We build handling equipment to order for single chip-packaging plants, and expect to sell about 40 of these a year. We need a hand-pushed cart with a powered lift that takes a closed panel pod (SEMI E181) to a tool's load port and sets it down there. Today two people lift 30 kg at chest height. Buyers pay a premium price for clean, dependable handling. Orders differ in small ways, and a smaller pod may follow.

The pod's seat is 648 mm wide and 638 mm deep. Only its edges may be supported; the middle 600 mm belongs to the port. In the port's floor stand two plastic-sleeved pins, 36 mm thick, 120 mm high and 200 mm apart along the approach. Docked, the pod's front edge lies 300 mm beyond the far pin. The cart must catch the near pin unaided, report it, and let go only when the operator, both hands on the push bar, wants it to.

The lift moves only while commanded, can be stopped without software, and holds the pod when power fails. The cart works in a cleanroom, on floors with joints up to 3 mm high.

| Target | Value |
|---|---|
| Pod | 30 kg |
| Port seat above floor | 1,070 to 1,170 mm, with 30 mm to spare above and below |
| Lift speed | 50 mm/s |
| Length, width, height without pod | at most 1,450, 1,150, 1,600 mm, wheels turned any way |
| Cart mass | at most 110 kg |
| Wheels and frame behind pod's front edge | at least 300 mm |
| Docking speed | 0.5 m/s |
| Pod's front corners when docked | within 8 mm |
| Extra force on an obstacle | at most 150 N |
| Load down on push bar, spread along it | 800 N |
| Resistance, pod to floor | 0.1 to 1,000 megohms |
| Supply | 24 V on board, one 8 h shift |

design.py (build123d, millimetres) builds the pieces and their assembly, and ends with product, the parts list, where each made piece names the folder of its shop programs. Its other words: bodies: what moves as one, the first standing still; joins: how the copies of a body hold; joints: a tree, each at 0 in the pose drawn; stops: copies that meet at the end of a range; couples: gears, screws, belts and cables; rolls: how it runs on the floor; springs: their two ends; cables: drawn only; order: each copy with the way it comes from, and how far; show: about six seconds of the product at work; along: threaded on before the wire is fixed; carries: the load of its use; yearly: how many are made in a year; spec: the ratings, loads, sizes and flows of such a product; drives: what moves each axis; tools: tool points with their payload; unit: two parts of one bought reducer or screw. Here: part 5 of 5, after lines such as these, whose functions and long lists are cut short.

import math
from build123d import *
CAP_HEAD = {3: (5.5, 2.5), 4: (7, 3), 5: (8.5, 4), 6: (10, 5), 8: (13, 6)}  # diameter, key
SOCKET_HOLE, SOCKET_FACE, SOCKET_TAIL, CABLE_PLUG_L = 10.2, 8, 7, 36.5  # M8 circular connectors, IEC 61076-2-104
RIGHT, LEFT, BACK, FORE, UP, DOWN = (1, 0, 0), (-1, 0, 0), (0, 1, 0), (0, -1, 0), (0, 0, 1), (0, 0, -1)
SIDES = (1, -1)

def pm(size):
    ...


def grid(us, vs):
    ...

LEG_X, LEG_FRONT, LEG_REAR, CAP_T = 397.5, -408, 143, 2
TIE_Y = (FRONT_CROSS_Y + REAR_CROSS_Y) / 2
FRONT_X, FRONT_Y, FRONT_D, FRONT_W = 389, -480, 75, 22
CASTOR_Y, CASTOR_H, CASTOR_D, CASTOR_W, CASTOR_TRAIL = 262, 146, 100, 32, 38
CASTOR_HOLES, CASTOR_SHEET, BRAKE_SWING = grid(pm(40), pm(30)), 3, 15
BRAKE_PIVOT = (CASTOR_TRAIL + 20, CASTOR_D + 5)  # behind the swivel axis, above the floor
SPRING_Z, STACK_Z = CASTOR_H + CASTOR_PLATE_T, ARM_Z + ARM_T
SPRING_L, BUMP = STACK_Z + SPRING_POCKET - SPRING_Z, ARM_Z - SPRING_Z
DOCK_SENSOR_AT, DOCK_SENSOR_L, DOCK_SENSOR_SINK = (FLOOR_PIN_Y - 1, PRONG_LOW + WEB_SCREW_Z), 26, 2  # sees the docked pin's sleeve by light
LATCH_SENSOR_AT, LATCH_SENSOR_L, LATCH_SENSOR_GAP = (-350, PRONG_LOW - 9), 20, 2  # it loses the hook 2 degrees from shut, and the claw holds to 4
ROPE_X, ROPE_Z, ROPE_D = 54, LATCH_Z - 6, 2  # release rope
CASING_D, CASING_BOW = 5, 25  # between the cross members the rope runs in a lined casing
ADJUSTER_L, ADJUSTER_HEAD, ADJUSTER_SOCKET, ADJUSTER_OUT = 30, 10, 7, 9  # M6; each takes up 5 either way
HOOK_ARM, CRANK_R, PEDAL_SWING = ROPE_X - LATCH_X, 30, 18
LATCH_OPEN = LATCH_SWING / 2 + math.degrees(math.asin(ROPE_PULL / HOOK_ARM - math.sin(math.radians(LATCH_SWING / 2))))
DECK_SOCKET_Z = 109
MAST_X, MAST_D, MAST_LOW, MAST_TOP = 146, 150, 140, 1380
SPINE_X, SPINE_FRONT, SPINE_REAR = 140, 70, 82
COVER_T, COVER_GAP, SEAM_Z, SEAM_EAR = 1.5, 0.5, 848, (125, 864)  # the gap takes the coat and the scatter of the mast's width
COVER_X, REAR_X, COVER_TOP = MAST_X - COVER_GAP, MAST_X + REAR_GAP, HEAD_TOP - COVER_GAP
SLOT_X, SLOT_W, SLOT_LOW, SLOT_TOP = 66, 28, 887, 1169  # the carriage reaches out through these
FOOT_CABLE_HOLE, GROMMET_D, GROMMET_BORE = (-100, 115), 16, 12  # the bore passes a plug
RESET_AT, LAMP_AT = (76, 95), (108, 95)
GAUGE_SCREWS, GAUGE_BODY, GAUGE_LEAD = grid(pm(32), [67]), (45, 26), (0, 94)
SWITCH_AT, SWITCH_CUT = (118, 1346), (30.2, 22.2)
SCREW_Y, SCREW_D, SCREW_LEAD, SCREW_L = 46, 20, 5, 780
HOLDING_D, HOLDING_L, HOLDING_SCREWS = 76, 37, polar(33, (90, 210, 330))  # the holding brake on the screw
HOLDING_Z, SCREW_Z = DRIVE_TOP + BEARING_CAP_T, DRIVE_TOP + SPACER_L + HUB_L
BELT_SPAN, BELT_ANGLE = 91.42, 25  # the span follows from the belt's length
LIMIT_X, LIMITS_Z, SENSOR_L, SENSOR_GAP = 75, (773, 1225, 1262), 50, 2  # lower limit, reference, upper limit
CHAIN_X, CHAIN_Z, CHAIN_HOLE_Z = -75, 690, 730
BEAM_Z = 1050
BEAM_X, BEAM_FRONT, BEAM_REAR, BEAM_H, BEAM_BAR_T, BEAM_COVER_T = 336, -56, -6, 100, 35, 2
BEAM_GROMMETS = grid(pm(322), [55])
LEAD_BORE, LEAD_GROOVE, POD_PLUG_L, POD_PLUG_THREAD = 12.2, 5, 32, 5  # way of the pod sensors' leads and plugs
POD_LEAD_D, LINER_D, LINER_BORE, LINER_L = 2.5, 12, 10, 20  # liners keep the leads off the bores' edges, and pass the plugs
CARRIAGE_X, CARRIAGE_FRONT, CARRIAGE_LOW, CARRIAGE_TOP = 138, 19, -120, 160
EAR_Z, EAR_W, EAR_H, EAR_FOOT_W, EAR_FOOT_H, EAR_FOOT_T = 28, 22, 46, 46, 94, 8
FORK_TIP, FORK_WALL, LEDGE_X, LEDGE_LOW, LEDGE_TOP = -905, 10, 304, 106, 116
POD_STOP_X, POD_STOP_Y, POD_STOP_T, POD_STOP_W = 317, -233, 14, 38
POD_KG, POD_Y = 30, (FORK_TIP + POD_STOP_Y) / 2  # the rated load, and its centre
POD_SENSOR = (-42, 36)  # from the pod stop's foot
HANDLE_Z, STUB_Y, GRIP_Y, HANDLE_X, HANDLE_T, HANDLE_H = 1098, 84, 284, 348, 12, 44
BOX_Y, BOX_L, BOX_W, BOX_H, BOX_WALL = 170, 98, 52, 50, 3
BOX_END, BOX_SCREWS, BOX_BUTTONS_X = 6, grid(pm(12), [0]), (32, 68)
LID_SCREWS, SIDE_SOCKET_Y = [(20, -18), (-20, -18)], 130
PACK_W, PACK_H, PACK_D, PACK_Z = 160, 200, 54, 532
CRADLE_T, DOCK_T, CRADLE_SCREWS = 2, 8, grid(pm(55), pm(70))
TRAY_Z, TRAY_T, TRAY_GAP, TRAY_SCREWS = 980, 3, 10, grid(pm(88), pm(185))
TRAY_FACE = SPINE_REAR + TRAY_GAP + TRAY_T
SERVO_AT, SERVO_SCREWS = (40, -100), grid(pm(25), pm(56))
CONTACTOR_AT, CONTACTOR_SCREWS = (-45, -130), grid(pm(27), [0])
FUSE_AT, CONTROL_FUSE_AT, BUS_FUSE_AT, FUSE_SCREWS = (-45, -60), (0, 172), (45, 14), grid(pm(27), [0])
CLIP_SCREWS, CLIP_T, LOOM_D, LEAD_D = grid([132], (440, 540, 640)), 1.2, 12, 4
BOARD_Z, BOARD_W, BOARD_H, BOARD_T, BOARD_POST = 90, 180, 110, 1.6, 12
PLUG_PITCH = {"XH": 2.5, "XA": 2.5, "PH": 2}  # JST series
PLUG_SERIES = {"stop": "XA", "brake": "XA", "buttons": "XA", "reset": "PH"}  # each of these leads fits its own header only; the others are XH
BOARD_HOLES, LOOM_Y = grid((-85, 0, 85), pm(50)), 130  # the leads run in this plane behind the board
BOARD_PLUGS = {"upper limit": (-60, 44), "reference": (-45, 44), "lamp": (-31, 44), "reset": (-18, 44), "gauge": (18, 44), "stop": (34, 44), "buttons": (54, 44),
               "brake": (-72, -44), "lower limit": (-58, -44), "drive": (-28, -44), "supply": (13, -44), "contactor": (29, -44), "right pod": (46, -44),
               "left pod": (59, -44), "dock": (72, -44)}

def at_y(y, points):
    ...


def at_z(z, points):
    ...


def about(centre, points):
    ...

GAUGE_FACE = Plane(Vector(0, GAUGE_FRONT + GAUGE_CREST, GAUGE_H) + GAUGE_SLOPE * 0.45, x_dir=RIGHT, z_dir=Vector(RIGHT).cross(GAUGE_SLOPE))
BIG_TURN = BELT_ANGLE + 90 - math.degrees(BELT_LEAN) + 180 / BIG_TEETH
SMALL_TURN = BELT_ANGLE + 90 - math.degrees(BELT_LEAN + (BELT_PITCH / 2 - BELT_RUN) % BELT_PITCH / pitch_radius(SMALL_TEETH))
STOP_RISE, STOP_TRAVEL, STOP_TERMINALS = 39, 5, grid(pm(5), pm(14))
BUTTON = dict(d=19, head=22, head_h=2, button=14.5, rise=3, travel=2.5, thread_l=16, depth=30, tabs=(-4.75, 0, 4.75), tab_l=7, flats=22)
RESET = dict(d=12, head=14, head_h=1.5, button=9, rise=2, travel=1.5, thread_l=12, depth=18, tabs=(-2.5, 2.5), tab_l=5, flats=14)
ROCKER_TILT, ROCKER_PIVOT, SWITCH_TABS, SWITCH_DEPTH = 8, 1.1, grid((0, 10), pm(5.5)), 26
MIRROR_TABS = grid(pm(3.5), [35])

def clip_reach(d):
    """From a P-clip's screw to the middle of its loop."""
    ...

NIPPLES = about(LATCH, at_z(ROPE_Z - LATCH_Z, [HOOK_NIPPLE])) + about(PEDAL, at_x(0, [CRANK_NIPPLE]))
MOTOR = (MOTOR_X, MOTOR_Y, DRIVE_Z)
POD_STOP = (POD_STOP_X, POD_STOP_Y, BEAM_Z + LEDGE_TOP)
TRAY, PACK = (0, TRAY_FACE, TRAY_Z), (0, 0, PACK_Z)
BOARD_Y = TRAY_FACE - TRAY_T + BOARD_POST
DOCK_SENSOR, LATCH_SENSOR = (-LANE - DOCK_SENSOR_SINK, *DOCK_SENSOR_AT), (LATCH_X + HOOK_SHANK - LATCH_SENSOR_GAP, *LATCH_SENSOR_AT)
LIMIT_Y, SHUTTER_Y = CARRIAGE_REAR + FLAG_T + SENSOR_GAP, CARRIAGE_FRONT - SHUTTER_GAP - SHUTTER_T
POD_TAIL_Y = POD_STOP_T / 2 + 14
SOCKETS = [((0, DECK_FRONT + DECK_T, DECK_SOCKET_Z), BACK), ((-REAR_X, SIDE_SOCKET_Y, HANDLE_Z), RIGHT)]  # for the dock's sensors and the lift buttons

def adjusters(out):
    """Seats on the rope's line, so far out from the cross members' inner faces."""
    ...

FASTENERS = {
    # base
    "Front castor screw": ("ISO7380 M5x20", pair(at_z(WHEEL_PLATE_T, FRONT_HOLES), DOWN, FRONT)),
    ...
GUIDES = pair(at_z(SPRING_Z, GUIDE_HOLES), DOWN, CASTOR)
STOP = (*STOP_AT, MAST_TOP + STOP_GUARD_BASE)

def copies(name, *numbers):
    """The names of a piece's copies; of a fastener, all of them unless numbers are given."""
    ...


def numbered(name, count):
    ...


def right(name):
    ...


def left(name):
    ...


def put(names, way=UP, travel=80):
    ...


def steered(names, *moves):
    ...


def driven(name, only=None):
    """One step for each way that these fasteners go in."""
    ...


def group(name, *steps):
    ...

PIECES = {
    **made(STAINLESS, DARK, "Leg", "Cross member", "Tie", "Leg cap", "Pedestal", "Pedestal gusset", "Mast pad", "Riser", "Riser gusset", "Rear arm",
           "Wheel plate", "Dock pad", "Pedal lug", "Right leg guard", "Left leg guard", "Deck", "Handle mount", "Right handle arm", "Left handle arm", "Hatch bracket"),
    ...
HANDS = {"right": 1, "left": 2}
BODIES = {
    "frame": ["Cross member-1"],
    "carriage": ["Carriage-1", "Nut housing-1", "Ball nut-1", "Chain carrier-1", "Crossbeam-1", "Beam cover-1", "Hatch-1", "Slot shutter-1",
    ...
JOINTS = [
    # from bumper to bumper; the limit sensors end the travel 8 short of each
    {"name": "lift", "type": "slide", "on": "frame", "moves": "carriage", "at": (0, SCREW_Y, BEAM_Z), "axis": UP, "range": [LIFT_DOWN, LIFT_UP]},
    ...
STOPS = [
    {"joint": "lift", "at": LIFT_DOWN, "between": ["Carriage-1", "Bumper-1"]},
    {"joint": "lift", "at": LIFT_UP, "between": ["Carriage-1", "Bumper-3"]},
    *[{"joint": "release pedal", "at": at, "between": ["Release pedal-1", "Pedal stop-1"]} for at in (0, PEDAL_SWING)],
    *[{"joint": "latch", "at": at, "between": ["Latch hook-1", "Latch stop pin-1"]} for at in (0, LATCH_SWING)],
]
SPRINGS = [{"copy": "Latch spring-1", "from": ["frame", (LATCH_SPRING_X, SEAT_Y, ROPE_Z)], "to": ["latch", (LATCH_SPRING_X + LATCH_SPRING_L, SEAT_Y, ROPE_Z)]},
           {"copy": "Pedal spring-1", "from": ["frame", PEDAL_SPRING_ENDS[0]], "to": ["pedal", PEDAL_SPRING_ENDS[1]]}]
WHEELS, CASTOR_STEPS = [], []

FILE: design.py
for hand, k in HANDS.items():
    s, two, four = SIDES[k - 1], (2 * k - 1, 2 * k), range(4 * k - 3, 4 * k + 1)
    front, sprung, swivel, rear, brake = (f"{hand} {name}" for name in ("front wheel", "suspension", "swivel", "rear wheel", "wheel brake"))
    BODIES |= {front: [f"Front wheel-{k}"],
               sprung: [f"Castor plate-{k}", f"Rear castor top-{k}", *copies("Guide sleeve", *two),
                        *[copy for name in ("Guide bolt", "Guide bush", "Rear castor screw") for copy in copies(name, *four)]],
               swivel: [f"Rear castor fork-{k}", f"Rear castor guard-{k}"], rear: [f"Rear wheel-{k}"], brake: [f"Rear castor brake-{k}"]}
    JOINTS += [
        {"name": front, "type": "hinge", "on": "frame", "moves": front, "at": (s * FRONT_X, FRONT_Y, FRONT_D / 2), "axis": RIGHT},
        {"name": sprung, "type": "slide", "on": "frame", "moves": sprung, "at": (s * LEG_X, CASTOR_Y, SPRING_Z), "axis": UP, "range": [0, BUMP]},
        {"name": swivel, "type": "hinge", "on": sprung, "moves": swivel, "at": (s * LEG_X, CASTOR_Y, CASTOR_H), "axis": UP},
        {"name": rear, "type": "hinge", "on": swivel, "moves": rear, "at": (s * LEG_X, CASTOR_Y + CASTOR_TRAIL, CASTOR_D / 2), "axis": RIGHT},
        {"name": brake, "type": "hinge", "on": swivel, "moves": brake, "at": (s * LEG_X, CASTOR_Y + BRAKE_PIVOT[0], BRAKE_PIVOT[1]), "axis": LEFT,
         "range": [0, BRAKE_SWING], "holds_by": [f"Rear castor brake-{k}", f"Rear castor fork-{k}"]}]
    STOPS += [{"joint": sprung, "at": 0, "between": [f"Guide bolt-{four[0]}", f"Spring plate-{k}"]},
              {"joint": sprung, "at": BUMP, "between": [f"Castor plate-{k}", f"Rear arm-{k}"]}]
    SPRINGS += [{"copy": f"Suspension spring-{n}", "from": [sprung, GUIDES[n - 1][0]], "to": ["frame", (*GUIDES[n - 1][0][:2], SPRING_Z + SPRING_L)]} for n in four]
    WHEELS += [[front, f"Front wheel-{k}"], [rear, f"Rear wheel-{k}"]]
    CASTOR_STEPS += [
        put([f"Front castor bracket-{k}", f"Front wheel-{k}"], DOWN, 30),
        group(f"{hand} spring plate", put(f"Spring plate-{k}"), put(copies("Guide pin", *two), DOWN, 35),
              *driven("Guide pin screw", copies("Guide pin screw", *two))),
        group(f"{hand} castor plate", put(f"Castor plate-{k}"), put(copies("Guide sleeve", *two), UP, 35), put(copies("Guide bush", *four[:2]), DOWN, 16),
              put(copies("Guide bush", *four[2:]), UP, 16)),
        put(f"@{hand} spring plate"), put(copies("Suspension spring", *four), DOWN, 30), put(f"@{hand} castor plate", DOWN, 60),
        put(copies("Guide bolt", *four), UP, 65),
        put([*[f"Rear castor {name}-{k}" for name in ("top", "fork", "guard", "brake")], f"Rear wheel-{k}"], DOWN, 30)]


def joined(how, *pairs):
    return [[a, b, how] for a, b in pairs]


JOINS = [
    *[join for k in (1, 2) for join in joined(
        "weld", *[(f"{name}-{k}", f"Cross member-{n}") for name in ("Leg", "Tie") for n in (1, 2)], (f"Leg cap-{2 * k - 1}", f"Leg-{k}"),
        (f"Leg cap-{2 * k}", f"Leg-{k}"), (f"Wheel plate-{k}", f"Leg-{k}"), (f"Pedestal-{k}", f"Tie-{k}"), (f"Pedestal-{k}", "Cross member-2"),
        (f"Mast pad-{k}", f"Pedestal-{k}"), (f"Pedestal gusset-{k}", f"Pedestal-{k}"), (f"Pedestal gusset-{k}", f"Mast pad-{k}"), (f"Riser-{k}", f"Leg-{k}"),
        (f"Rear arm-{k}", f"Riser-{k}"), (f"Riser gusset-{k}", f"Riser-{k}"), (f"Riser gusset-{k}", f"Rear arm-{k}"), (f"Grip plug-{k}", "Grip-1"),
        (f"Handle stub-{k}", f"Handle mount-{k}"))],
    *joined("weld", ("Dock pad-1", "Cross member-1"), ("Pedal lug-1", "Cross member-2"), ("Right handle arm-1", "Handle stub-1"), ("Left handle arm-1", "Handle stub-2")),
    *joined("press", *[(f"Guide bush-{n}", f"Guide sleeve-{k}") for n, k in enumerate((1, 2, 1, 2, 3, 4, 3, 4), 1)],
            *[(f"{part}-{n}", f"{plate}-{(n + 1) // 2}") for part, plate in (("Guide pin", "Spring plate"), ("Guide sleeve", "Castor plate")) for n in range(1, 5)],
            *[(f"Mast dowel-{k}", f"Mast pad-{k}") for k in (1, 2)], *[(pin, "Dock body-1") for pin in numbered("Prong pin", 4)],
            *[(pin, "Dock pad-1") for pin in copies("Dock dowel")],
            ("Latch stop pin-1", "Latch mount-1"), ("Latch spring pin-1", "Latch hook-1"), *[(pin, "Crossbeam-1") for pin in copies("End plate dowel")],
            *[(pin, "Right fork arm-1") for pin in right("Fork dowel")], *[(pin, "Left fork arm-1") for pin in left("Fork dowel")],
            *[(nut, "Hatch-1") for nut in copies("Hatch nut")], *[(nut, "Rear cover-1") for nut in copies("Door nut")],
            *[(post, "Electrical plate-1") for post in copies("Board standoff") + copies("Component nut")],
            *[(f"Fixed bearing inner-{k}", "Ball screw-1") for k in (1, 2)], ("Top bearing inner-1", "Ball screw-1")),
    *joined("glue", *[(glide, "Hatch-1") for glide in numbered("Hatch glide", 2)], ("Door pad-1", "Battery door-1"),
            *zip(numbered("Lead liner", 4), ("Ear-1", "Crossbeam-1", "Ear-2", "Crossbeam-1"))),
    *joined("snap", ("Main switch-1", "Rear cover-1"), ("Circlip-1", "Ball screw-1"), ("Battery gauge-1", "Gauge housing-1"),
            ("Grommet-1", "Floor pan-1"), ("Grommet-2", "Control plate-1"), *[(ring, "Beam cover-1") for ring in numbered("Beam grommet", 2)]),
    *joined("crimp", *[(f"Deck nut-{n}", f"Tie-{(n + 1) // 2}") for n in range(1, 5)], *zip(numbered("Adjuster nut", 2), numbered("Cross member", 2))),
]


def outward(angle):
    return math.cos(math.radians(angle)), math.sin(math.radians(angle)), 0


def side_frame(hand, k):
    way, mine = (RIGHT, LEFT)[k - 1], (right, left)[k - 1]
    return group(f"{hand} side", put(f"{hand} post-1"), put(f"{hand} side plate-1", (-way[0], 0, 0), 20), *driven("Post screw", mine("Post screw")),
                 put(f"{hand} cover rail-1", (-way[0], 0, 0), 20), *driven("Cover rail screw", mine("Cover rail screw")),
                 put(f"Mast foot-{k}", DOWN, 20), *driven("Post foot screw", mine("Post foot screw")))


def fork(hand, k):
    way, mine = (RIGHT, LEFT)[k - 1], (right, left)[k - 1]
    return [group(f"{hand} pod stop", put(f"Pod stop-{k}"), put(f"Sensor bracket-{k}", BACK, 20), *driven("Sensor bracket screw", mine("Sensor bracket screw")),
                  put(f"Pod sensor-{k}", FORE, 30), *driven("Pod sensor nut", mine("Pod sensor nut"))),
            group(f"{hand} fork", put(f"{hand} fork arm-1"), put(f"{hand} tip locator-1", UP, 30), *driven("Tip locator screw", mine("Tip locator screw")),
                  put(f"@{hand} pod stop", UP, 60), *driven("Pod stop screw", mine("Pod stop screw")),
                  put(f"Side guide-{k}", UP, 60), *driven("Side guide screw", mine("Side guide screw")),
                  put(f"{hand} end plate-1", way, 30), *driven("Fork dowel", mine("Fork dowel")), *driven("Fork screw", mine("Fork screw"))),
            put(f"@{hand} fork", way, 60)]


def handle_side(hand, k):
    way = (RIGHT, LEFT)[k - 1]
    return [put(f"Handle mount-{k}"), put(f"Handle stub-{k}", way, 20), put(f"{hand} handle arm-1", way, 20)]


BASE_STEPS = [
    {"put": ["Cross member-1"]}, put(numbered("Tie", 2), BACK, 30), put("Cross member-2", BACK, 30), put("Leg-1", RIGHT, 30), put("Leg-2", LEFT, 30),
    put(copies("Leg cap", 1, 3), FORE, 20), put(copies("Leg cap", 2, 4), BACK, 20), put(numbered("Pedestal", 2)), put(numbered("Pedestal gusset", 2), BACK, 30),
    put(numbered("Mast pad", 2)), put(numbered("Riser", 2)), put(numbered("Riser gusset", 2), BACK, 30), put(numbered("Rear arm", 2)),
    put(numbered("Wheel plate", 2)), put("Dock pad-1"), put("Pedal lug-1", BACK, 30),
    *CASTOR_STEPS, *driven("Spring plate screw"), *driven("Rear castor screw"), *driven("Front castor screw"),
    *[steered(nut, (0, 0, -9), (0, math.copysign(20, y - FRONT_Y), 0), (math.copysign(40, x - math.copysign(FRONT_X, x)), 0, 0))
      for nut, ((x, y, _), _) in zip(copies("Front castor nut"), FASTENERS["Front castor nut"][1])],
    put("Right leg guard-1", RIGHT, 40), put("Left leg guard-1", LEFT, 40), *driven("Leg guard screw"),
    put(numbered("Deck nut", 4), UP, 20),
    *[step for k, way in ((1, BACK), (2, FORE)) for step in (put(f"Adjuster nut-{k}", way, 20), put(f"Adjuster lock nut-{k}", way, 10), put(f"Rope adjuster-{k}", way, 35))],
    group("deck", put("Deck-1"), put("Socket-1", BACK, 20), put("Socket nut-1", FORE, 16)), put("@deck"), *driven("Deck screw"),
]
DOCK_STEPS = [
    group("buffer", put("Dock buffer-1"), put("Latch sensor-1", LEFT, 30), put("Latch sensor nut-1", LEFT, 30)),
    group("latch prong", put("Latch prong-1"), put("@buffer", LEFT, 20), *driven("Sunk buffer screw"), put("Latch mount-1", RIGHT, 60),
          *driven("Latch mount screw"), put(["Shock absorber-1", "Shock absorber rod-1"], BACK, 60), put("Shock absorber nut-1", BACK, 60)),
    group("buffer prong", put("Buffer prong-1"), put("Spring seat-1", RIGHT, 30), *driven("Spring seat screw"), put("Dock sensor-1", LEFT, 40),
          put("Dock sensor nut-1", LEFT, 40)),
    group("hook", put("Latch hook-1"), put("Latch spring pin-1", LEFT, 28), put("Rope nipple-1", UP, 16)),
    group("dock", put("Dock body-1"), put("@latch prong", DOWN, 60), put("@buffer prong", LEFT, 110), put(numbered("Prong pin", 4), DOWN, 30),
          *driven("Prong screw"), *driven("Dock buffer screw"),
          put("Latch spring-1", RIGHT, 20), put("@hook", RIGHT, 120), put("Latch pivot-1", DOWN, 35), put("Latch stop pin-1", DOWN, 32)),
    *driven("Dock dowel"), steered("@dock", (0, 0, 12), (0, -60, 0), (0, 0, 60)), *driven("Dock screw"), steered("Cable plug-1", (0, -8, 0), (0, 0, 40)),
    group("pedal", put("Release pedal-1"), put("Pedal tread-1", UP, 20), *driven("Tread screw"), *driven("Spring spigot screw", ["Spring spigot screw-2"]),
          put("Rope nipple-2", LEFT, 16)),
    *driven("Spring spigot screw", ["Spring spigot screw-1"]), put("Pedal spring-1", UP, 30),
    put("@pedal", UP, 90), put(["Pedal pivot-1", "Pedal stop-1"], RIGHT, 30),
]
DRIVE_STEPS = [
    group("screw and nut", put(["Ball screw-1", "Ball nut-1"]), put("Nut housing-1", UP, 170), *driven("Ball nut screw"),
          put("Hub key-1", outward(BIG_TURN), 12)),
    group("drive", put("Drive plate-1"), *[put([f"Fixed bearing inner-{k}", f"Fixed bearing outer-{k}"], UP, 30) for k in (2, 1)],
          put("Bearing cap-1", UP, 20), *driven("Bearing cap screw"), put("Bearing spacer-2", UP, 20),
          put(["Holding brake-1", "Holding brake rotor-1"], UP, 20), *driven("Holding brake screw"), put("@screw and nut", UP, 130), put("Bearing spacer-1", DOWN, 60), put("Lock nut-1", DOWN, 50),
          put("Top bearing block-1", UP, 40), put(["Top bearing inner-1", "Top bearing outer-1"], UP, 30), put("Circlip-1", UP, 15)),
    group("carriage plate", put("Carriage-1"), put(numbered("Limit flag", 2), BACK, 20), *driven("Flag screw")),
    group("motor", put("Motor plate-1"), put(["Motor-1", "Motor shaft-1"], UP, 45), *driven("Motor screw")),
    # the endless belt is laid round both pulleys by hand and goes onto the shafts with them; the motor plate then tensions it
    group("belt and pulleys", put("Screw pulley-1"), {"put": ["Belt-1"], "in_place": "wound"}, steered("Motor pulley-1", tuple(25 * v for v in outward(BELT_ANGLE + 180)), (0, 0, 40))),
]
MAST_STEPS = [
    put("Spine-1"), put(numbered("Rail", 2), FORE, 30), *driven("Rail screw"), put(copies("Rail block", 1, 3), UP, 420), put(copies("Rail block", 2, 4), UP, 220),
    put(numbered("Limit sensor", 3), BACK, 60), put(copies("Limit sensor nut"), BACK, 25), put("Chain end-1", FORE, 20), *driven("Chain end screw"),
    put("@drive", FORE, 100), *driven("Drive plate screw"), *driven("Top block screw"), put("@motor", BACK, 110), *driven("Motor plate screw"),
    put("Key-1", outward(BIG_TURN), 12), put("Key-2", outward(SMALL_TURN), 12), put("@belt and pulleys", DOWN, 50),
    *driven("Screw pulley set screw"), *driven("Motor pulley set screw"),
    put("@carriage plate", FORE, 50), *driven("Block screw"), *driven("Nut housing screw"), put("Chain carrier-1", DOWN, 20), *driven("Chain carrier screw"),
    put(numbered("Stop block", 4), FORE, 60), *driven("Stop block screw"), put(copies("Bumper", 1, 2), UP, 25), put(copies("Bumper", 3, 4), DOWN, 25),
    put(numbered("Ear", 2), FORE, 20), *driven("Ear screw"), put(["Lead liner-1", "Lead liner-3"], FORE, 30),
    put(numbered("Shutter spacer", 4), FORE, 20), put("Slot shutter-1", FORE, 20), *driven("Shutter screw"),
    put("Head plate-1", UP, 30), put("@Right side", RIGHT, 60), put("@Left side", LEFT, 60), *driven("Side plate screw"),
    *driven("Post head screw"), *driven("Head plate screw"),
    put(numbered("Loom clip", 3), BACK, 40), *driven("Clip screw", right("Clip screw")),
    put("Battery cradle-1", BACK, 80), put("Battery dock-1", BACK, 80), *driven("Cradle screw"),
    put(numbered("Plate spacer", 4), BACK, 20), put("@electrics", BACK, 70), *driven("Electrical plate screw"),
    put("Lower cover-1", FORE, 20), put("Upper cover-1", FORE, 25), *driven("Front cover screw"),
    put(numbered("Pan post", 4), DOWN, 20), put("@floor pan", DOWN, 20), *driven("Pan screw"),
    put("@control plate", UP, 60), *driven("Control plate washer"), *driven("Control plate screw"),
]
PANEL_STEPS = [
    group("electrics", put("Electrical plate-1"), put(copies("Board standoff"), FORE, 20), *driven("Component nut"),
          put(["Servo drive-1", "Contactor-1", "Fuse holder-1", "Control fuse holder-1", "Bus fuse holder-1"], BACK, 30), *driven("Component screw"),
          put("Controller board-1", BACK, 20), *driven("Board screw")),
    group("floor pan", put("Floor pan-1"), put("Grommet-1", UP, 12)),
    group("hatch", put("Hatch-1"), *driven("Hatch nut"), put(numbered("Hatch glide", 2), BACK, 20), put(numbered("Hatch bracket", 2), FORE, 20), *driven("Hatch screw")),
    group("rear cover", put("Rear cover-1"), *driven("Door nut"), put(["Main switch-1", "Main switch rocker-1"], RIGHT, 35), put("Socket-2", RIGHT, 20),
          put("Socket nut-2", LEFT, 16)),
    group("control plate", put("Control plate-1"), put("Grommet-2", UP, 12), put("Stop guard-1", UP, 20), put(["Stop button body-1", "Stop button head-1"], UP, 60),
          put("Stop button nut-1", DOWN, 20), put("Stop button contacts-1", DOWN, 20), put(["Reset button body-1", "Reset button cap-1"], UP, 35),
          put(["Ready lamp body-1", "Ready lamp lens-1"], UP, 35), put(["Reset button nut-1", "Ready lamp nut-1"], DOWN, 35), put("Gauge housing-1", UP, 20),
          *driven("Gauge housing screw"), put("Battery gauge-1", tuple(GAUGE_FACE.z_dir), 20)),
]
HANDLE_STEPS = [
    group("grip", put("Grip-1"), put("Grip plug-1", RIGHT, 30), put("Grip plug-2", LEFT, 30)),
    group("box lid", put("Button box lid-1"), put("Gland-1", RIGHT, 20), *driven("Gland nut")),
    group("plain arm", *handle_side("Right", 1)),
    group("button arm", *handle_side("Left", 2), put("Button box-1", RIGHT, 20), *driven("Button box screw"),
          *[step for k in (1, 2) for step in (put(f"Lift button nut-{k}", RIGHT, 90), put([f"Lift button body-{k}", f"Lift button cap-{k}"], UP, 45))],
          put("@box lid", RIGHT, 20), *driven("Box lid screw")),
    put("@plain arm", RIGHT, 30), put("@button arm", LEFT, 30), *driven("Handle mount screw"), put("@grip", BACK, 50), *driven("Handle arm screw"),
]
# The nipples are swaged on the threaded rope; the adjusters are then set, and locked, so that it is just slack with the pedal up.
# The forks are levelled by the shims under the mast's feet.
# The pod leads lie in the mast with their plugs out of the ears, and are laid along the beam before its cover goes on.
# The rear cover goes on last, when every lead is on the board; dock, forks and handle unplug from outside.
ORDER = [
    *BASE_STEPS, *DOCK_STEPS, *DRIVE_STEPS, *PANEL_STEPS, side_frame("Right", 1), side_frame("Left", 2),
    group("mast", *MAST_STEPS), *driven("Mast dowel"), put(numbered("Foot shim", 4), UP, 20), put("@mast", UP, 60), *driven("Foot washer"), *driven("Foot screw"),
    put(numbered("Lead clip", 3), BACK, 40), *driven("Clip screw", left("Clip screw")),
    put("Crossbeam-1", FORE, 20), *driven("Beam screw"), put(["Lead liner-2", "Lead liner-4"], FORE, 30),
    group("beam cover", put("Beam cover-1"), *[put(ring, FORE, 12) for ring in numbered("Beam grommet", 2)]), put("@beam cover", FORE, 60), *driven("Beam cover screw"),
    put("@hatch", UP, 30), *driven("Hatch bracket screw"),
    *fork("Right", 1), *fork("Left", 2), *driven("End plate dowel"), *driven("End plate screw"), put(numbered("Pod plug", 2), BACK, 20), *HANDLE_STEPS,
    put("@rear cover", BACK, 100), *driven("Rear cover screw"), put("Cable plug-2", LEFT, 16),
    put("Battery pack-1", BACK, 80), group("door", put("Battery door-1"), put("Door pad-1", FORE, 20)), put("@door", BACK, 20), put(numbered("Door screw", 2), BACK, 20),
]


def run(body, d, *corners):
    """The way of a lead of diameter d along straight runs, round each corner at more than three diameters."""
    corners = [Vector(c) for c in corners]
    ways = [(b - a).normalized() for a, b in zip(corners, corners[1:])]
    points = [(corners[0], ways[0])]
    for corner, before, after in zip(corners[1:], ways, ways[1:]):
        reach = 3.2 * d * math.tan(math.radians(before.get_angle(after)) / 2)
        points += [(corner - before * reach, before), (corner + after * reach, after)]
    return [[body, [round(v, 2) for v in point], [round(v, 3) for v in way]] for point, way in [*points, (corners[-1], ways[-1])]]


def wire(d, colour, *corners):
    return {"d": d, "finish": f"{colour} plastic", "through": run("frame", d, *corners)}


def plug(name, y=LOOM_Y, reach=34, pin=0):
    """The last corners of a lead that ends on this plug of the board; a single core ends so many pitches from the plug's middle."""
    x, z = BOARD_PLUGS[name]
    x, z = x + pin * PLUG_PITCH[PLUG_SERIES.get(name, "XH")], z + TRAY_Z + BOARD_Z
    return (-x, y, z + math.copysign(reach, BOARD_PLUGS[name][1])), (-x, y, z), (-x, BOARD_Y + BOARD_T + 7, z)


def clipped(side, d, dx=0, dy=0):
    """The corners of a cable's run through the clips of size d on this side of the spine."""
    (x, low), (_, high) = CLIP_SCREWS[0], CLIP_SCREWS[-1]
    return [(side * (x - clip_reach(d)) + dx, SPINE_REAR + CLIP_T + d / 2 + dy, z) for z in (low - 30, high + 20)]


def pod_lead(s, name):
    """Under the ledge, along the beam inside its cover, through an ear, down the carriage's face and through the chain."""
    x, z, tail = s * (POD_STOP_X + POD_SENSOR[0]), POD_STOP[2] + POD_SENSOR[1], POD_STOP_Y + POD_TAIL_Y + POD_PLUG_L - POD_PLUG_THREAD
    edge, shelf, (end, inlet) = s * (LEDGE_X - 4), BEAM_Z + BEAM_H + 4, (s * BEAM_GROMMETS[0][0], BEAM_Z + BEAM_GROMMETS[0][1])
    duct, face, ear = BEAM_REAR - BEAM_BAR_T - 6.5, CARRIAGE_FRONT - LEAD_GROOVE / 2, BEAM_Z + EAR_Z
    lane, loop, hang = CHAIN_X + 2 * s, SPINE_FRONT - 6, BEAM_Z + CARRIAGE_LOW - 30
    return {"d": POD_LEAD_D, "finish": "black plastic", "through": [
        *run("carriage", POD_LEAD_D, (x, POD_STOP_Y + POD_TAIL_Y, z), (x, tail + 10, z), (edge, tail + 10, z), (edge, tail + 10, shelf), (end, tail + 40, shelf),
             (end, BEAM_FRONT - 14, shelf), (end, BEAM_FRONT - 14, inlet), (end, duct, inlet), (s * SLOT_X, duct, ear), (s * SLOT_X, face, ear),
             (s * SLOT_X, face, BEAM_Z - 56), (lane, face, BEAM_Z - 70), (lane, face, hang)),
        *run("frame", POD_LEAD_D, (lane, loop, CHAIN_Z - 24), (lane, loop, CHAIN_HOLE_Z), (lane, LOOM_Y + 10, CHAIN_HOLE_Z), *plug(name, LOOM_Y + 10))]}


def button_leads(x, y):
    z, end = HANDLE_Z + BOX_H / 2 - BUTTON["depth"] - BUTTON["tab_l"] + 2, BOX_L - HANDLE_X - 8
    return [wire(1.2, "black", (x + tab, BOX_Y + s * 1.4, z), (x + tab, BOX_Y + s * y, z), (end - 14, BOX_Y + s * y, z), (end - 6, BOX_Y, HANDLE_Z),
                 (end, BOX_Y, HANDLE_Z)) for s, tab in zip(SIDES, BUTTON["tabs"][::2])]


def panel_leads(at, name):
    z = MAST_TOP - RESET["depth"] - RESET["tab_l"]
    return [wire(1.2, colour, (at[0] + tab, at[1], z), (at[0] + tab, at[1], 1300 - 8 * pin), *plug(name, reach=90 - 8 * pin, pin=pin))
            for tab, pin, colour in zip(RESET["tabs"], pm(0.5), ("black", "red"))]


(FUSE_IN, FUSE_OUT), DOCK_TOP = about(TRAY, about((FUSE_AT[0], 14, FUSE_AT[1]), [(-10, 0, 17), (10, 0, 17)])), (SPINE_REAR + CRADLE_T + DOCK_T / 2, PACK_Z + 85)
CONTROL_IN, CONTROL_OUT = about(TRAY, about((CONTROL_FUSE_AT[0], 14, CONTROL_FUSE_AT[1]), [(10, 0, 17), (-10, 0, 17)]))
BUS_IN, BUS_OUT = about(TRAY, about((BUS_FUSE_AT[0], 14, BUS_FUSE_AT[1]), [(-10, 0, -17), (10, 0, -17)]))
COIL_A, COIL_B, MAIN_OUT, MAIN_IN = about(TRAY, about((CONTACTOR_AT[0], 21, CONTACTOR_AT[1]), at_y(0, grid((-10.5, 10.5), pm(32)))))
SWITCH_IN, SWITCH_OUT = ((REAR_X + COVER_T - SWITCH_DEPTH, SWITCH_AT[0] + y, SWITCH_AT[1] + z) for y, z in SWITCH_TABS[1::2])
SERVO_IN, SERVO_OUT, SERVO_Y, SERVO_Z = SERVO_AT[0] - 47, SERVO_AT[0] + 47, TRAY_FACE + 15, TRAY_Z + SERVO_AT[1]
POWER_SOCKET, ENCODER_SOCKET = about(MOTOR, [(11, 35, 53), (9, 32, 73)])
BOND = (TRAY_SCREWS[1][0] - CAP_HEAD[5][0] / 2, TRAY_FACE + 1, TRAY_Z + TRAY_SCREWS[1][1])
MIRRORS = about(TRAY, at_z(CONTACTOR_AT[1] + 32, about((CONTACTOR_AT[0], 0), MIRROR_TABS)))
BRAKE_LEAD = (0, SCREW_Y + HOLDING_D / 2, HOLDING_Z + 22)
DOCK_TAIL, LATCH_TAIL = (DOCK_SENSOR[0] - DOCK_SENSOR_L, *DOCK_SENSOR_AT), (LATCH_SENSOR[0] - LATCH_SENSOR_L, *LATCH_SENSOR_AT)
DOCK_LEAD_X, DOCK_TURN_Y = DOCK_TAIL[0] - 11, -272
(DOCK_PLUG, DOCK_SOCKET), (BUTTON_PLUG, BUTTON_SOCKET) = ([tuple(Vector(at) + Vector(way) * v) for v in (-SOCKET_FACE - CABLE_PLUG_L, SOCKET_TAIL)] for at, way in SOCKETS)
LIMIT_TAILS = at_y(LIMIT_Y + SENSOR_L, grid([LIMIT_X], LIMITS_Z))

CASING_SEATS, CASING_MOUTHS = (adjusters(ADJUSTER_OUT + ADJUSTER_HEAD - depth) for depth in (ADJUSTER_SOCKET, 0))
CASING = [["frame", point, BACK] for point in (CASING_SEATS[0][0], CASING_MOUTHS[0][0], (ROPE_X - CASING_BOW, TIE_Y, ROPE_Z), CASING_MOUTHS[1][0], CASING_SEATS[1][0])]

# Rails: 24 V, 15 A from the pack through the fuse and the main switch; 24 V, 10 A (20 A peak) behind the contactor, for the servo drive's bus;
# 24 V, 3 A behind the control fuse and 2 A behind the board's own, for the coils, sensors, lamp and the drive's logic; 5 V, 0.1 A from the board's regulator.
# Motor and encoder: the servo drive, by the power and encoder cables; the drive takes its logic supply, step, direction and enable from the board's "drive" plug.
# Overload: the lift moves only while a button is held, and the drive's torque monitor comes back on that plug. The board keeps the force of the empty forks and
# that of the pod it last took up, and doesn't take them anew at a press. 120 N off that force (an obstacle, a broken belt), docked or not, it stops, closes the
# brake, and allows only the way back. A pod's weight may come or go only while docked, at 5 mm/s, in the 6 mm about the port's taught height, where no finger fits.
# Docked: the dock sensor sees the floor pin and the latch sensor sees the hook shut, which it is not while the pin is short of the claw or the pedal is down.
# Stop: its two contacts drop a self-holding relay, which feeds the contactor's coil (by a MOSFET), the precharge and the brake; so it cuts torque and closes the brake.
# Reset draws the relay in only through the contactor's mirror contact. The board then switches the precharge on for 0.5 s at most, and closes the contactor only
# if the bus has risen; a resettable fuse backs the switch, and the lead to the bus has a 1 A fuse of its own.
# Brake (0.62 A): it opens only while the drive's brake output holds a relay and the processor holds a MOSFET, so a drive that trips or is off closes it by itself.
# The board reads the coil's lower end back and proves both switches at every start; its watchdog drops the MOSFETs if the processor hangs.
# Limit, reference, dock, latch and pod sensors and lift buttons: inputs of the board. Each limit also sinks the drive's limit input through a MOSFET of its own,
# without the processor; a broken lead stops the lift. Lamp and gauge: outputs of the board.
CABLES = [
    # power, 2.5 mm2
    wire(3.2, "red", (-56, *DOCK_TOP), (-56, DOCK_TOP[0], 660), (-90, FUSE_IN[1], 720), (-90, FUSE_IN[1], 962), (*FUSE_IN[:2], 962), FUSE_IN),
    wire(3.2, "red", FUSE_OUT, (*FUSE_OUT[:2], 962), (104, SWITCH_IN[1], 962), (104, *SWITCH_IN[1:]), SWITCH_IN),
    wire(3.2, "red", SWITCH_OUT, (104, *SWITCH_OUT[1:]), (104, SWITCH_OUT[1], 800), (*MAIN_IN[:2], 800), MAIN_IN),
    wire(3.2, "red", MAIN_OUT, (*MAIN_OUT[:2], SERVO_Z + 14), (SERVO_IN, SERVO_Y + 4, SERVO_Z + 14)),
    wire(3.2, "black", (-40, *DOCK_TOP), (-40, DOCK_TOP[0], 660), (SERVO_IN - 12, SERVO_Y, 720), (SERVO_IN - 12, SERVO_Y, SERVO_Z - 20), (SERVO_IN, SERVO_Y, SERVO_Z - 20)),
    # 0 V is bonded to the mast at a screw of the electrical plate
    wire(1.8, "green", (SERVO_IN, SERVO_Y, SERVO_Z - 30), (SERVO_IN - 7, SERVO_Y, SERVO_Z - 30), (SERVO_IN - 7, *BOND[1:]), BOND),
    # the board's supply, the contactor's coil, its mirror contact, the precharge and the drive's signals
    wire(3.2, "red", SWITCH_OUT, (96, *SWITCH_OUT[1:]), (96, CONTROL_IN[1], 1205), (*CONTROL_IN[:2], 1205), CONTROL_IN),
    wire(1.8, "red", CONTROL_OUT, (*CONTROL_OUT[:2], 1185), (CONTROL_OUT[0], LOOM_Y + 14, 1185), *plug("supply", LOOM_Y + 14, pin=-0.5)[1:]),
    wire(1.8, "black", (SERVO_IN, SERVO_Y, SERVO_Z + 28), (SERVO_IN - 9, SERVO_Y, SERVO_Z + 28), (SERVO_IN - 9, SERVO_Y, 945), *plug("supply", pin=0.5)),
    wire(1.8, "blue", COIL_A, (*COIL_A[:2], 891), (COIL_A[0], LOOM_Y + 2, 891), *plug("contactor", LOOM_Y + 2, pin=2)),
    wire(1.8, "blue", COIL_B, (*COIL_B[:2], 808), (COIL_B[0], LOOM_Y + 14, 808), *plug("contactor", LOOM_Y + 14, pin=1)),
    *[wire(1.8, "yellow", tab, (*tab[:2], 945), *plug("contactor", pin=pin)) for tab, pin in zip(MIRRORS, (-1, 0))],
    wire(3.2, "red", MAIN_OUT, (*MAIN_OUT[:2], 893), (MAIN_OUT[0], LOOM_Y + 8, 893), (MAIN_OUT[0], LOOM_Y + 8, 950), (*BUS_IN[:2], 950), BUS_IN),
    wire(1.8, "red", BUS_OUT, (*BUS_OUT[:2], 969), (BUS_OUT[0], LOOM_Y + 6, 969), *plug("contactor", LOOM_Y + 6, pin=-2)),
    wire(4.5, "grey", (SERVO_OUT, SERVO_Y, SERVO_Z + 28), (SERVO_OUT + 15, SERVO_Y, SERVO_Z + 28), (SERVO_OUT + 15, SERVO_Y, 940), *plug("drive")),
    # motor: power and encoder; the screw's brake
    wire(6, "orange", POWER_SOCKET, (128, *POWER_SOCKET[1:]), (128, POWER_SOCKET[1], 345), *clipped(1, LOOM_D, 2.8), (128, SERVO_Y, 835),
         (128, SERVO_Y, SERVO_Z - 5), (SERVO_OUT, SERVO_Y, SERVO_Z - 5)),
    wire(4.5, "green", ENCODER_SOCKET, (116, *ENCODER_SOCKET[1:]), (116, ENCODER_SOCKET[1], 345), *clipped(1, LOOM_D, -3.4), (116, SERVO_Y, 825),
         (116, SERVO_Y, SERVO_Z - 25), (SERVO_OUT, SERVO_Y, SERVO_Z - 25)),
    wire(3.5, "grey", BRAKE_LEAD, (0, 141, BRAKE_LEAD[2]), (120, 141, BRAKE_LEAD[2]), (120, 141, 310), *clipped(1, LOOM_D, -0.9, 4.1),
         (120, 141, 860), (120, 141, 940), *plug("brake", 141)),
    # sensors
    wire(3.5, "black", LIMIT_TAILS[0], (LIMIT_X, 142, LIMITS_Z[0]), *plug("lower limit", 142)),
    wire(3.5, "black", LIMIT_TAILS[1], (LIMIT_X, LOOM_Y, LIMITS_Z[1]), *plug("reference")),
    wire(3.5, "black", LIMIT_TAILS[2], (LIMIT_X, LOOM_Y + 8, LIMITS_Z[2]), *plug("upper limit", LOOM_Y + 8)),
    # both of the dock's sensors end in one plug
    wire(3, "black", DOCK_TAIL, (DOCK_LEAD_X, *DOCK_SENSOR_AT), (DOCK_LEAD_X, -310, DOCK_SENSOR_AT[1]), (DOCK_LEAD_X, DOCK_TURN_Y, ROPE_Z),
         (-1.6, DOCK_TURN_Y, ROPE_Z), (-1.6, DOCK_TURN_Y, DECK_SOCKET_Z), (-1.6, *DOCK_PLUG[1:])),
    wire(3, "black", LATCH_TAIL, (-40, *LATCH_TAIL[1:]), (-40, DOCK_TURN_Y, ROPE_Z - 4), (1.6, DOCK_TURN_Y, ROPE_Z - 4), (1.6, DOCK_TURN_Y, DECK_SOCKET_Z),
         (1.6, *DOCK_PLUG[1:])),
    wire(3.5, "black", DOCK_SOCKET, (0, -180, DECK_SOCKET_Z), (FOOT_CABLE_HOLE[0], -80, 105), (*FOOT_CABLE_HOLE, 105),
         (*FOOT_CABLE_HOLE, 345), *clipped(-1, LEAD_D), (-110, 115, 850), (-110, 115, 950), *plug("dock")),
    pod_lead(1, "right pod"), pod_lead(-1, "left pod"),
    {"d": 8, "finish": "black plastic", "through": [["carriage", (CHAIN_X, 16, BEAM_Z + CARRIAGE_LOW - 22), DOWN],
                                                    ["frame", (CHAIN_X, SPINE_FRONT - 6, CHAIN_Z - 22), UP]]},  # a link chain that carries both pod leads
    # controls
    *[wire(1.8, "yellow", *about(STOP, [(x, y, -39), (1.8 * x, y, -39), (1.8 * x, y, -80)]), *plug("stop", reach=90, pin=k - 1.5))
      for k, (y, x) in enumerate(STOP_TERMINALS)],
    *panel_leads(RESET_AT, "reset"), *panel_leads(LAMP_AT, "lamp"),
    wire(3, "black", (*GAUGE_LEAD, MAST_TOP + 6), (*GAUGE_LEAD, 1300), *plug("gauge", reach=90)),
    wire(4.8, "black", (BOX_L - HANDLE_X - 8, BOX_Y, HANDLE_Z), (-208, BOX_Y, HANDLE_Z), (-208, SIDE_SOCKET_Y, HANDLE_Z), BUTTON_PLUG),
    wire(3.5, "black", BUTTON_SOCKET, (-108, SIDE_SOCKET_Y, HANDLE_Z), (-108, LOOM_Y, 1152), *plug("buttons", reach=38)),
    *[lead for x, y in zip(BOX_BUTTONS_X, (16, 12)) for lead in button_leads(x - HANDLE_X, y)],
    # the release rope, from nipple to nipple, and its casing, from adjuster to adjuster
    {"d": ROPE_D, "finish": "stainless steel", "through": [["latch", NIPPLES[0], BACK], ["frame", adjusters(ADJUSTER_OUT - ADJUSTER_L)[0][0], BACK], *CASING,
                                                           ["frame", adjusters(ADJUSTER_OUT - ADJUSTER_L)[1][0], BACK], ["pedal", NIPPLES[1], BACK]]},
    {"d": CASING_D, "finish": "black plastic", "through": CASING},
]

product = {
    "name": "Semi-automatic panel pod lift cart",
    "yearly": 40,
    "pieces": PIECES,
    "bodies": BODIES,
    "joins": JOINS,
    "joints": JOINTS,
    "stops": STOPS,
    "couples": [
        {"follows": "ball screw", "drive": "lift", "ratio": -360 / SCREW_LEAD, "between": ["Ball screw-1", "Ball nut-1"], "unit": True},
        {"follows": "motor", "drive": "ball screw", "between": ["Motor pulley-1", "Screw pulley-1"], "belt": "Belt-1"},
        # the rope only pulls: the floor pin also opens the latch without the pedal
        {"follows": "latch", "drive": "release pedal", "ratio": round(LATCH_OPEN / PEDAL_SWING, 2), "cable": True},
    ],
    # 0.32 N m x 3 on a lead of 5, at 85 % in all; the drive allows twice that for a start; 1800 rpm at the motor; the full load asks 0.33 N m of the screw's brake
    "drives": [{"joint": "lift", "by": ["Motor-1", "Motor shaft-1"], "rated": 1000, "peak": 2000, "speed": 50, "brake": True}],
    # one pod of 30 kg spans both arms, and each ledge carries half of it, abreast of the pod's centre
    "tools": [{"on": f"{hand} fork arm-1", "at": (s * (LEDGE_X + BEAM_X) / 2, POD_Y, BEAM_Z + LEDGE_TOP), "payload_kg": POD_KG / 2}
              for hand, s in zip(("Right", "Left"), SIDES)],
    "carries": [{"on": ["Right fork arm-1", "Left fork arm-1"], "newtons": 300}],
    "springs": SPRINGS,
    "rolls": {"along": FORE, "wheels": WHEELS},
    "cables": CABLES,
    "order": ORDER,
    "show": [
        {"move": {"lift": 50}, "seconds": 0.8},
        {"move": {"roll": 300}, "seconds": 1.1},
        {"move": {"lift": -150}, "seconds": 1.6},
        {"move": {"release pedal": PEDAL_SWING}, "seconds": 0.4},
        {"move": {"roll": 0}, "seconds": 1.1},
        {"move": {"release pedal": 0, "lift": 0}, "seconds": 1.2},
    ],
    "spec": {"grams": 95000, "volts": 24},
}
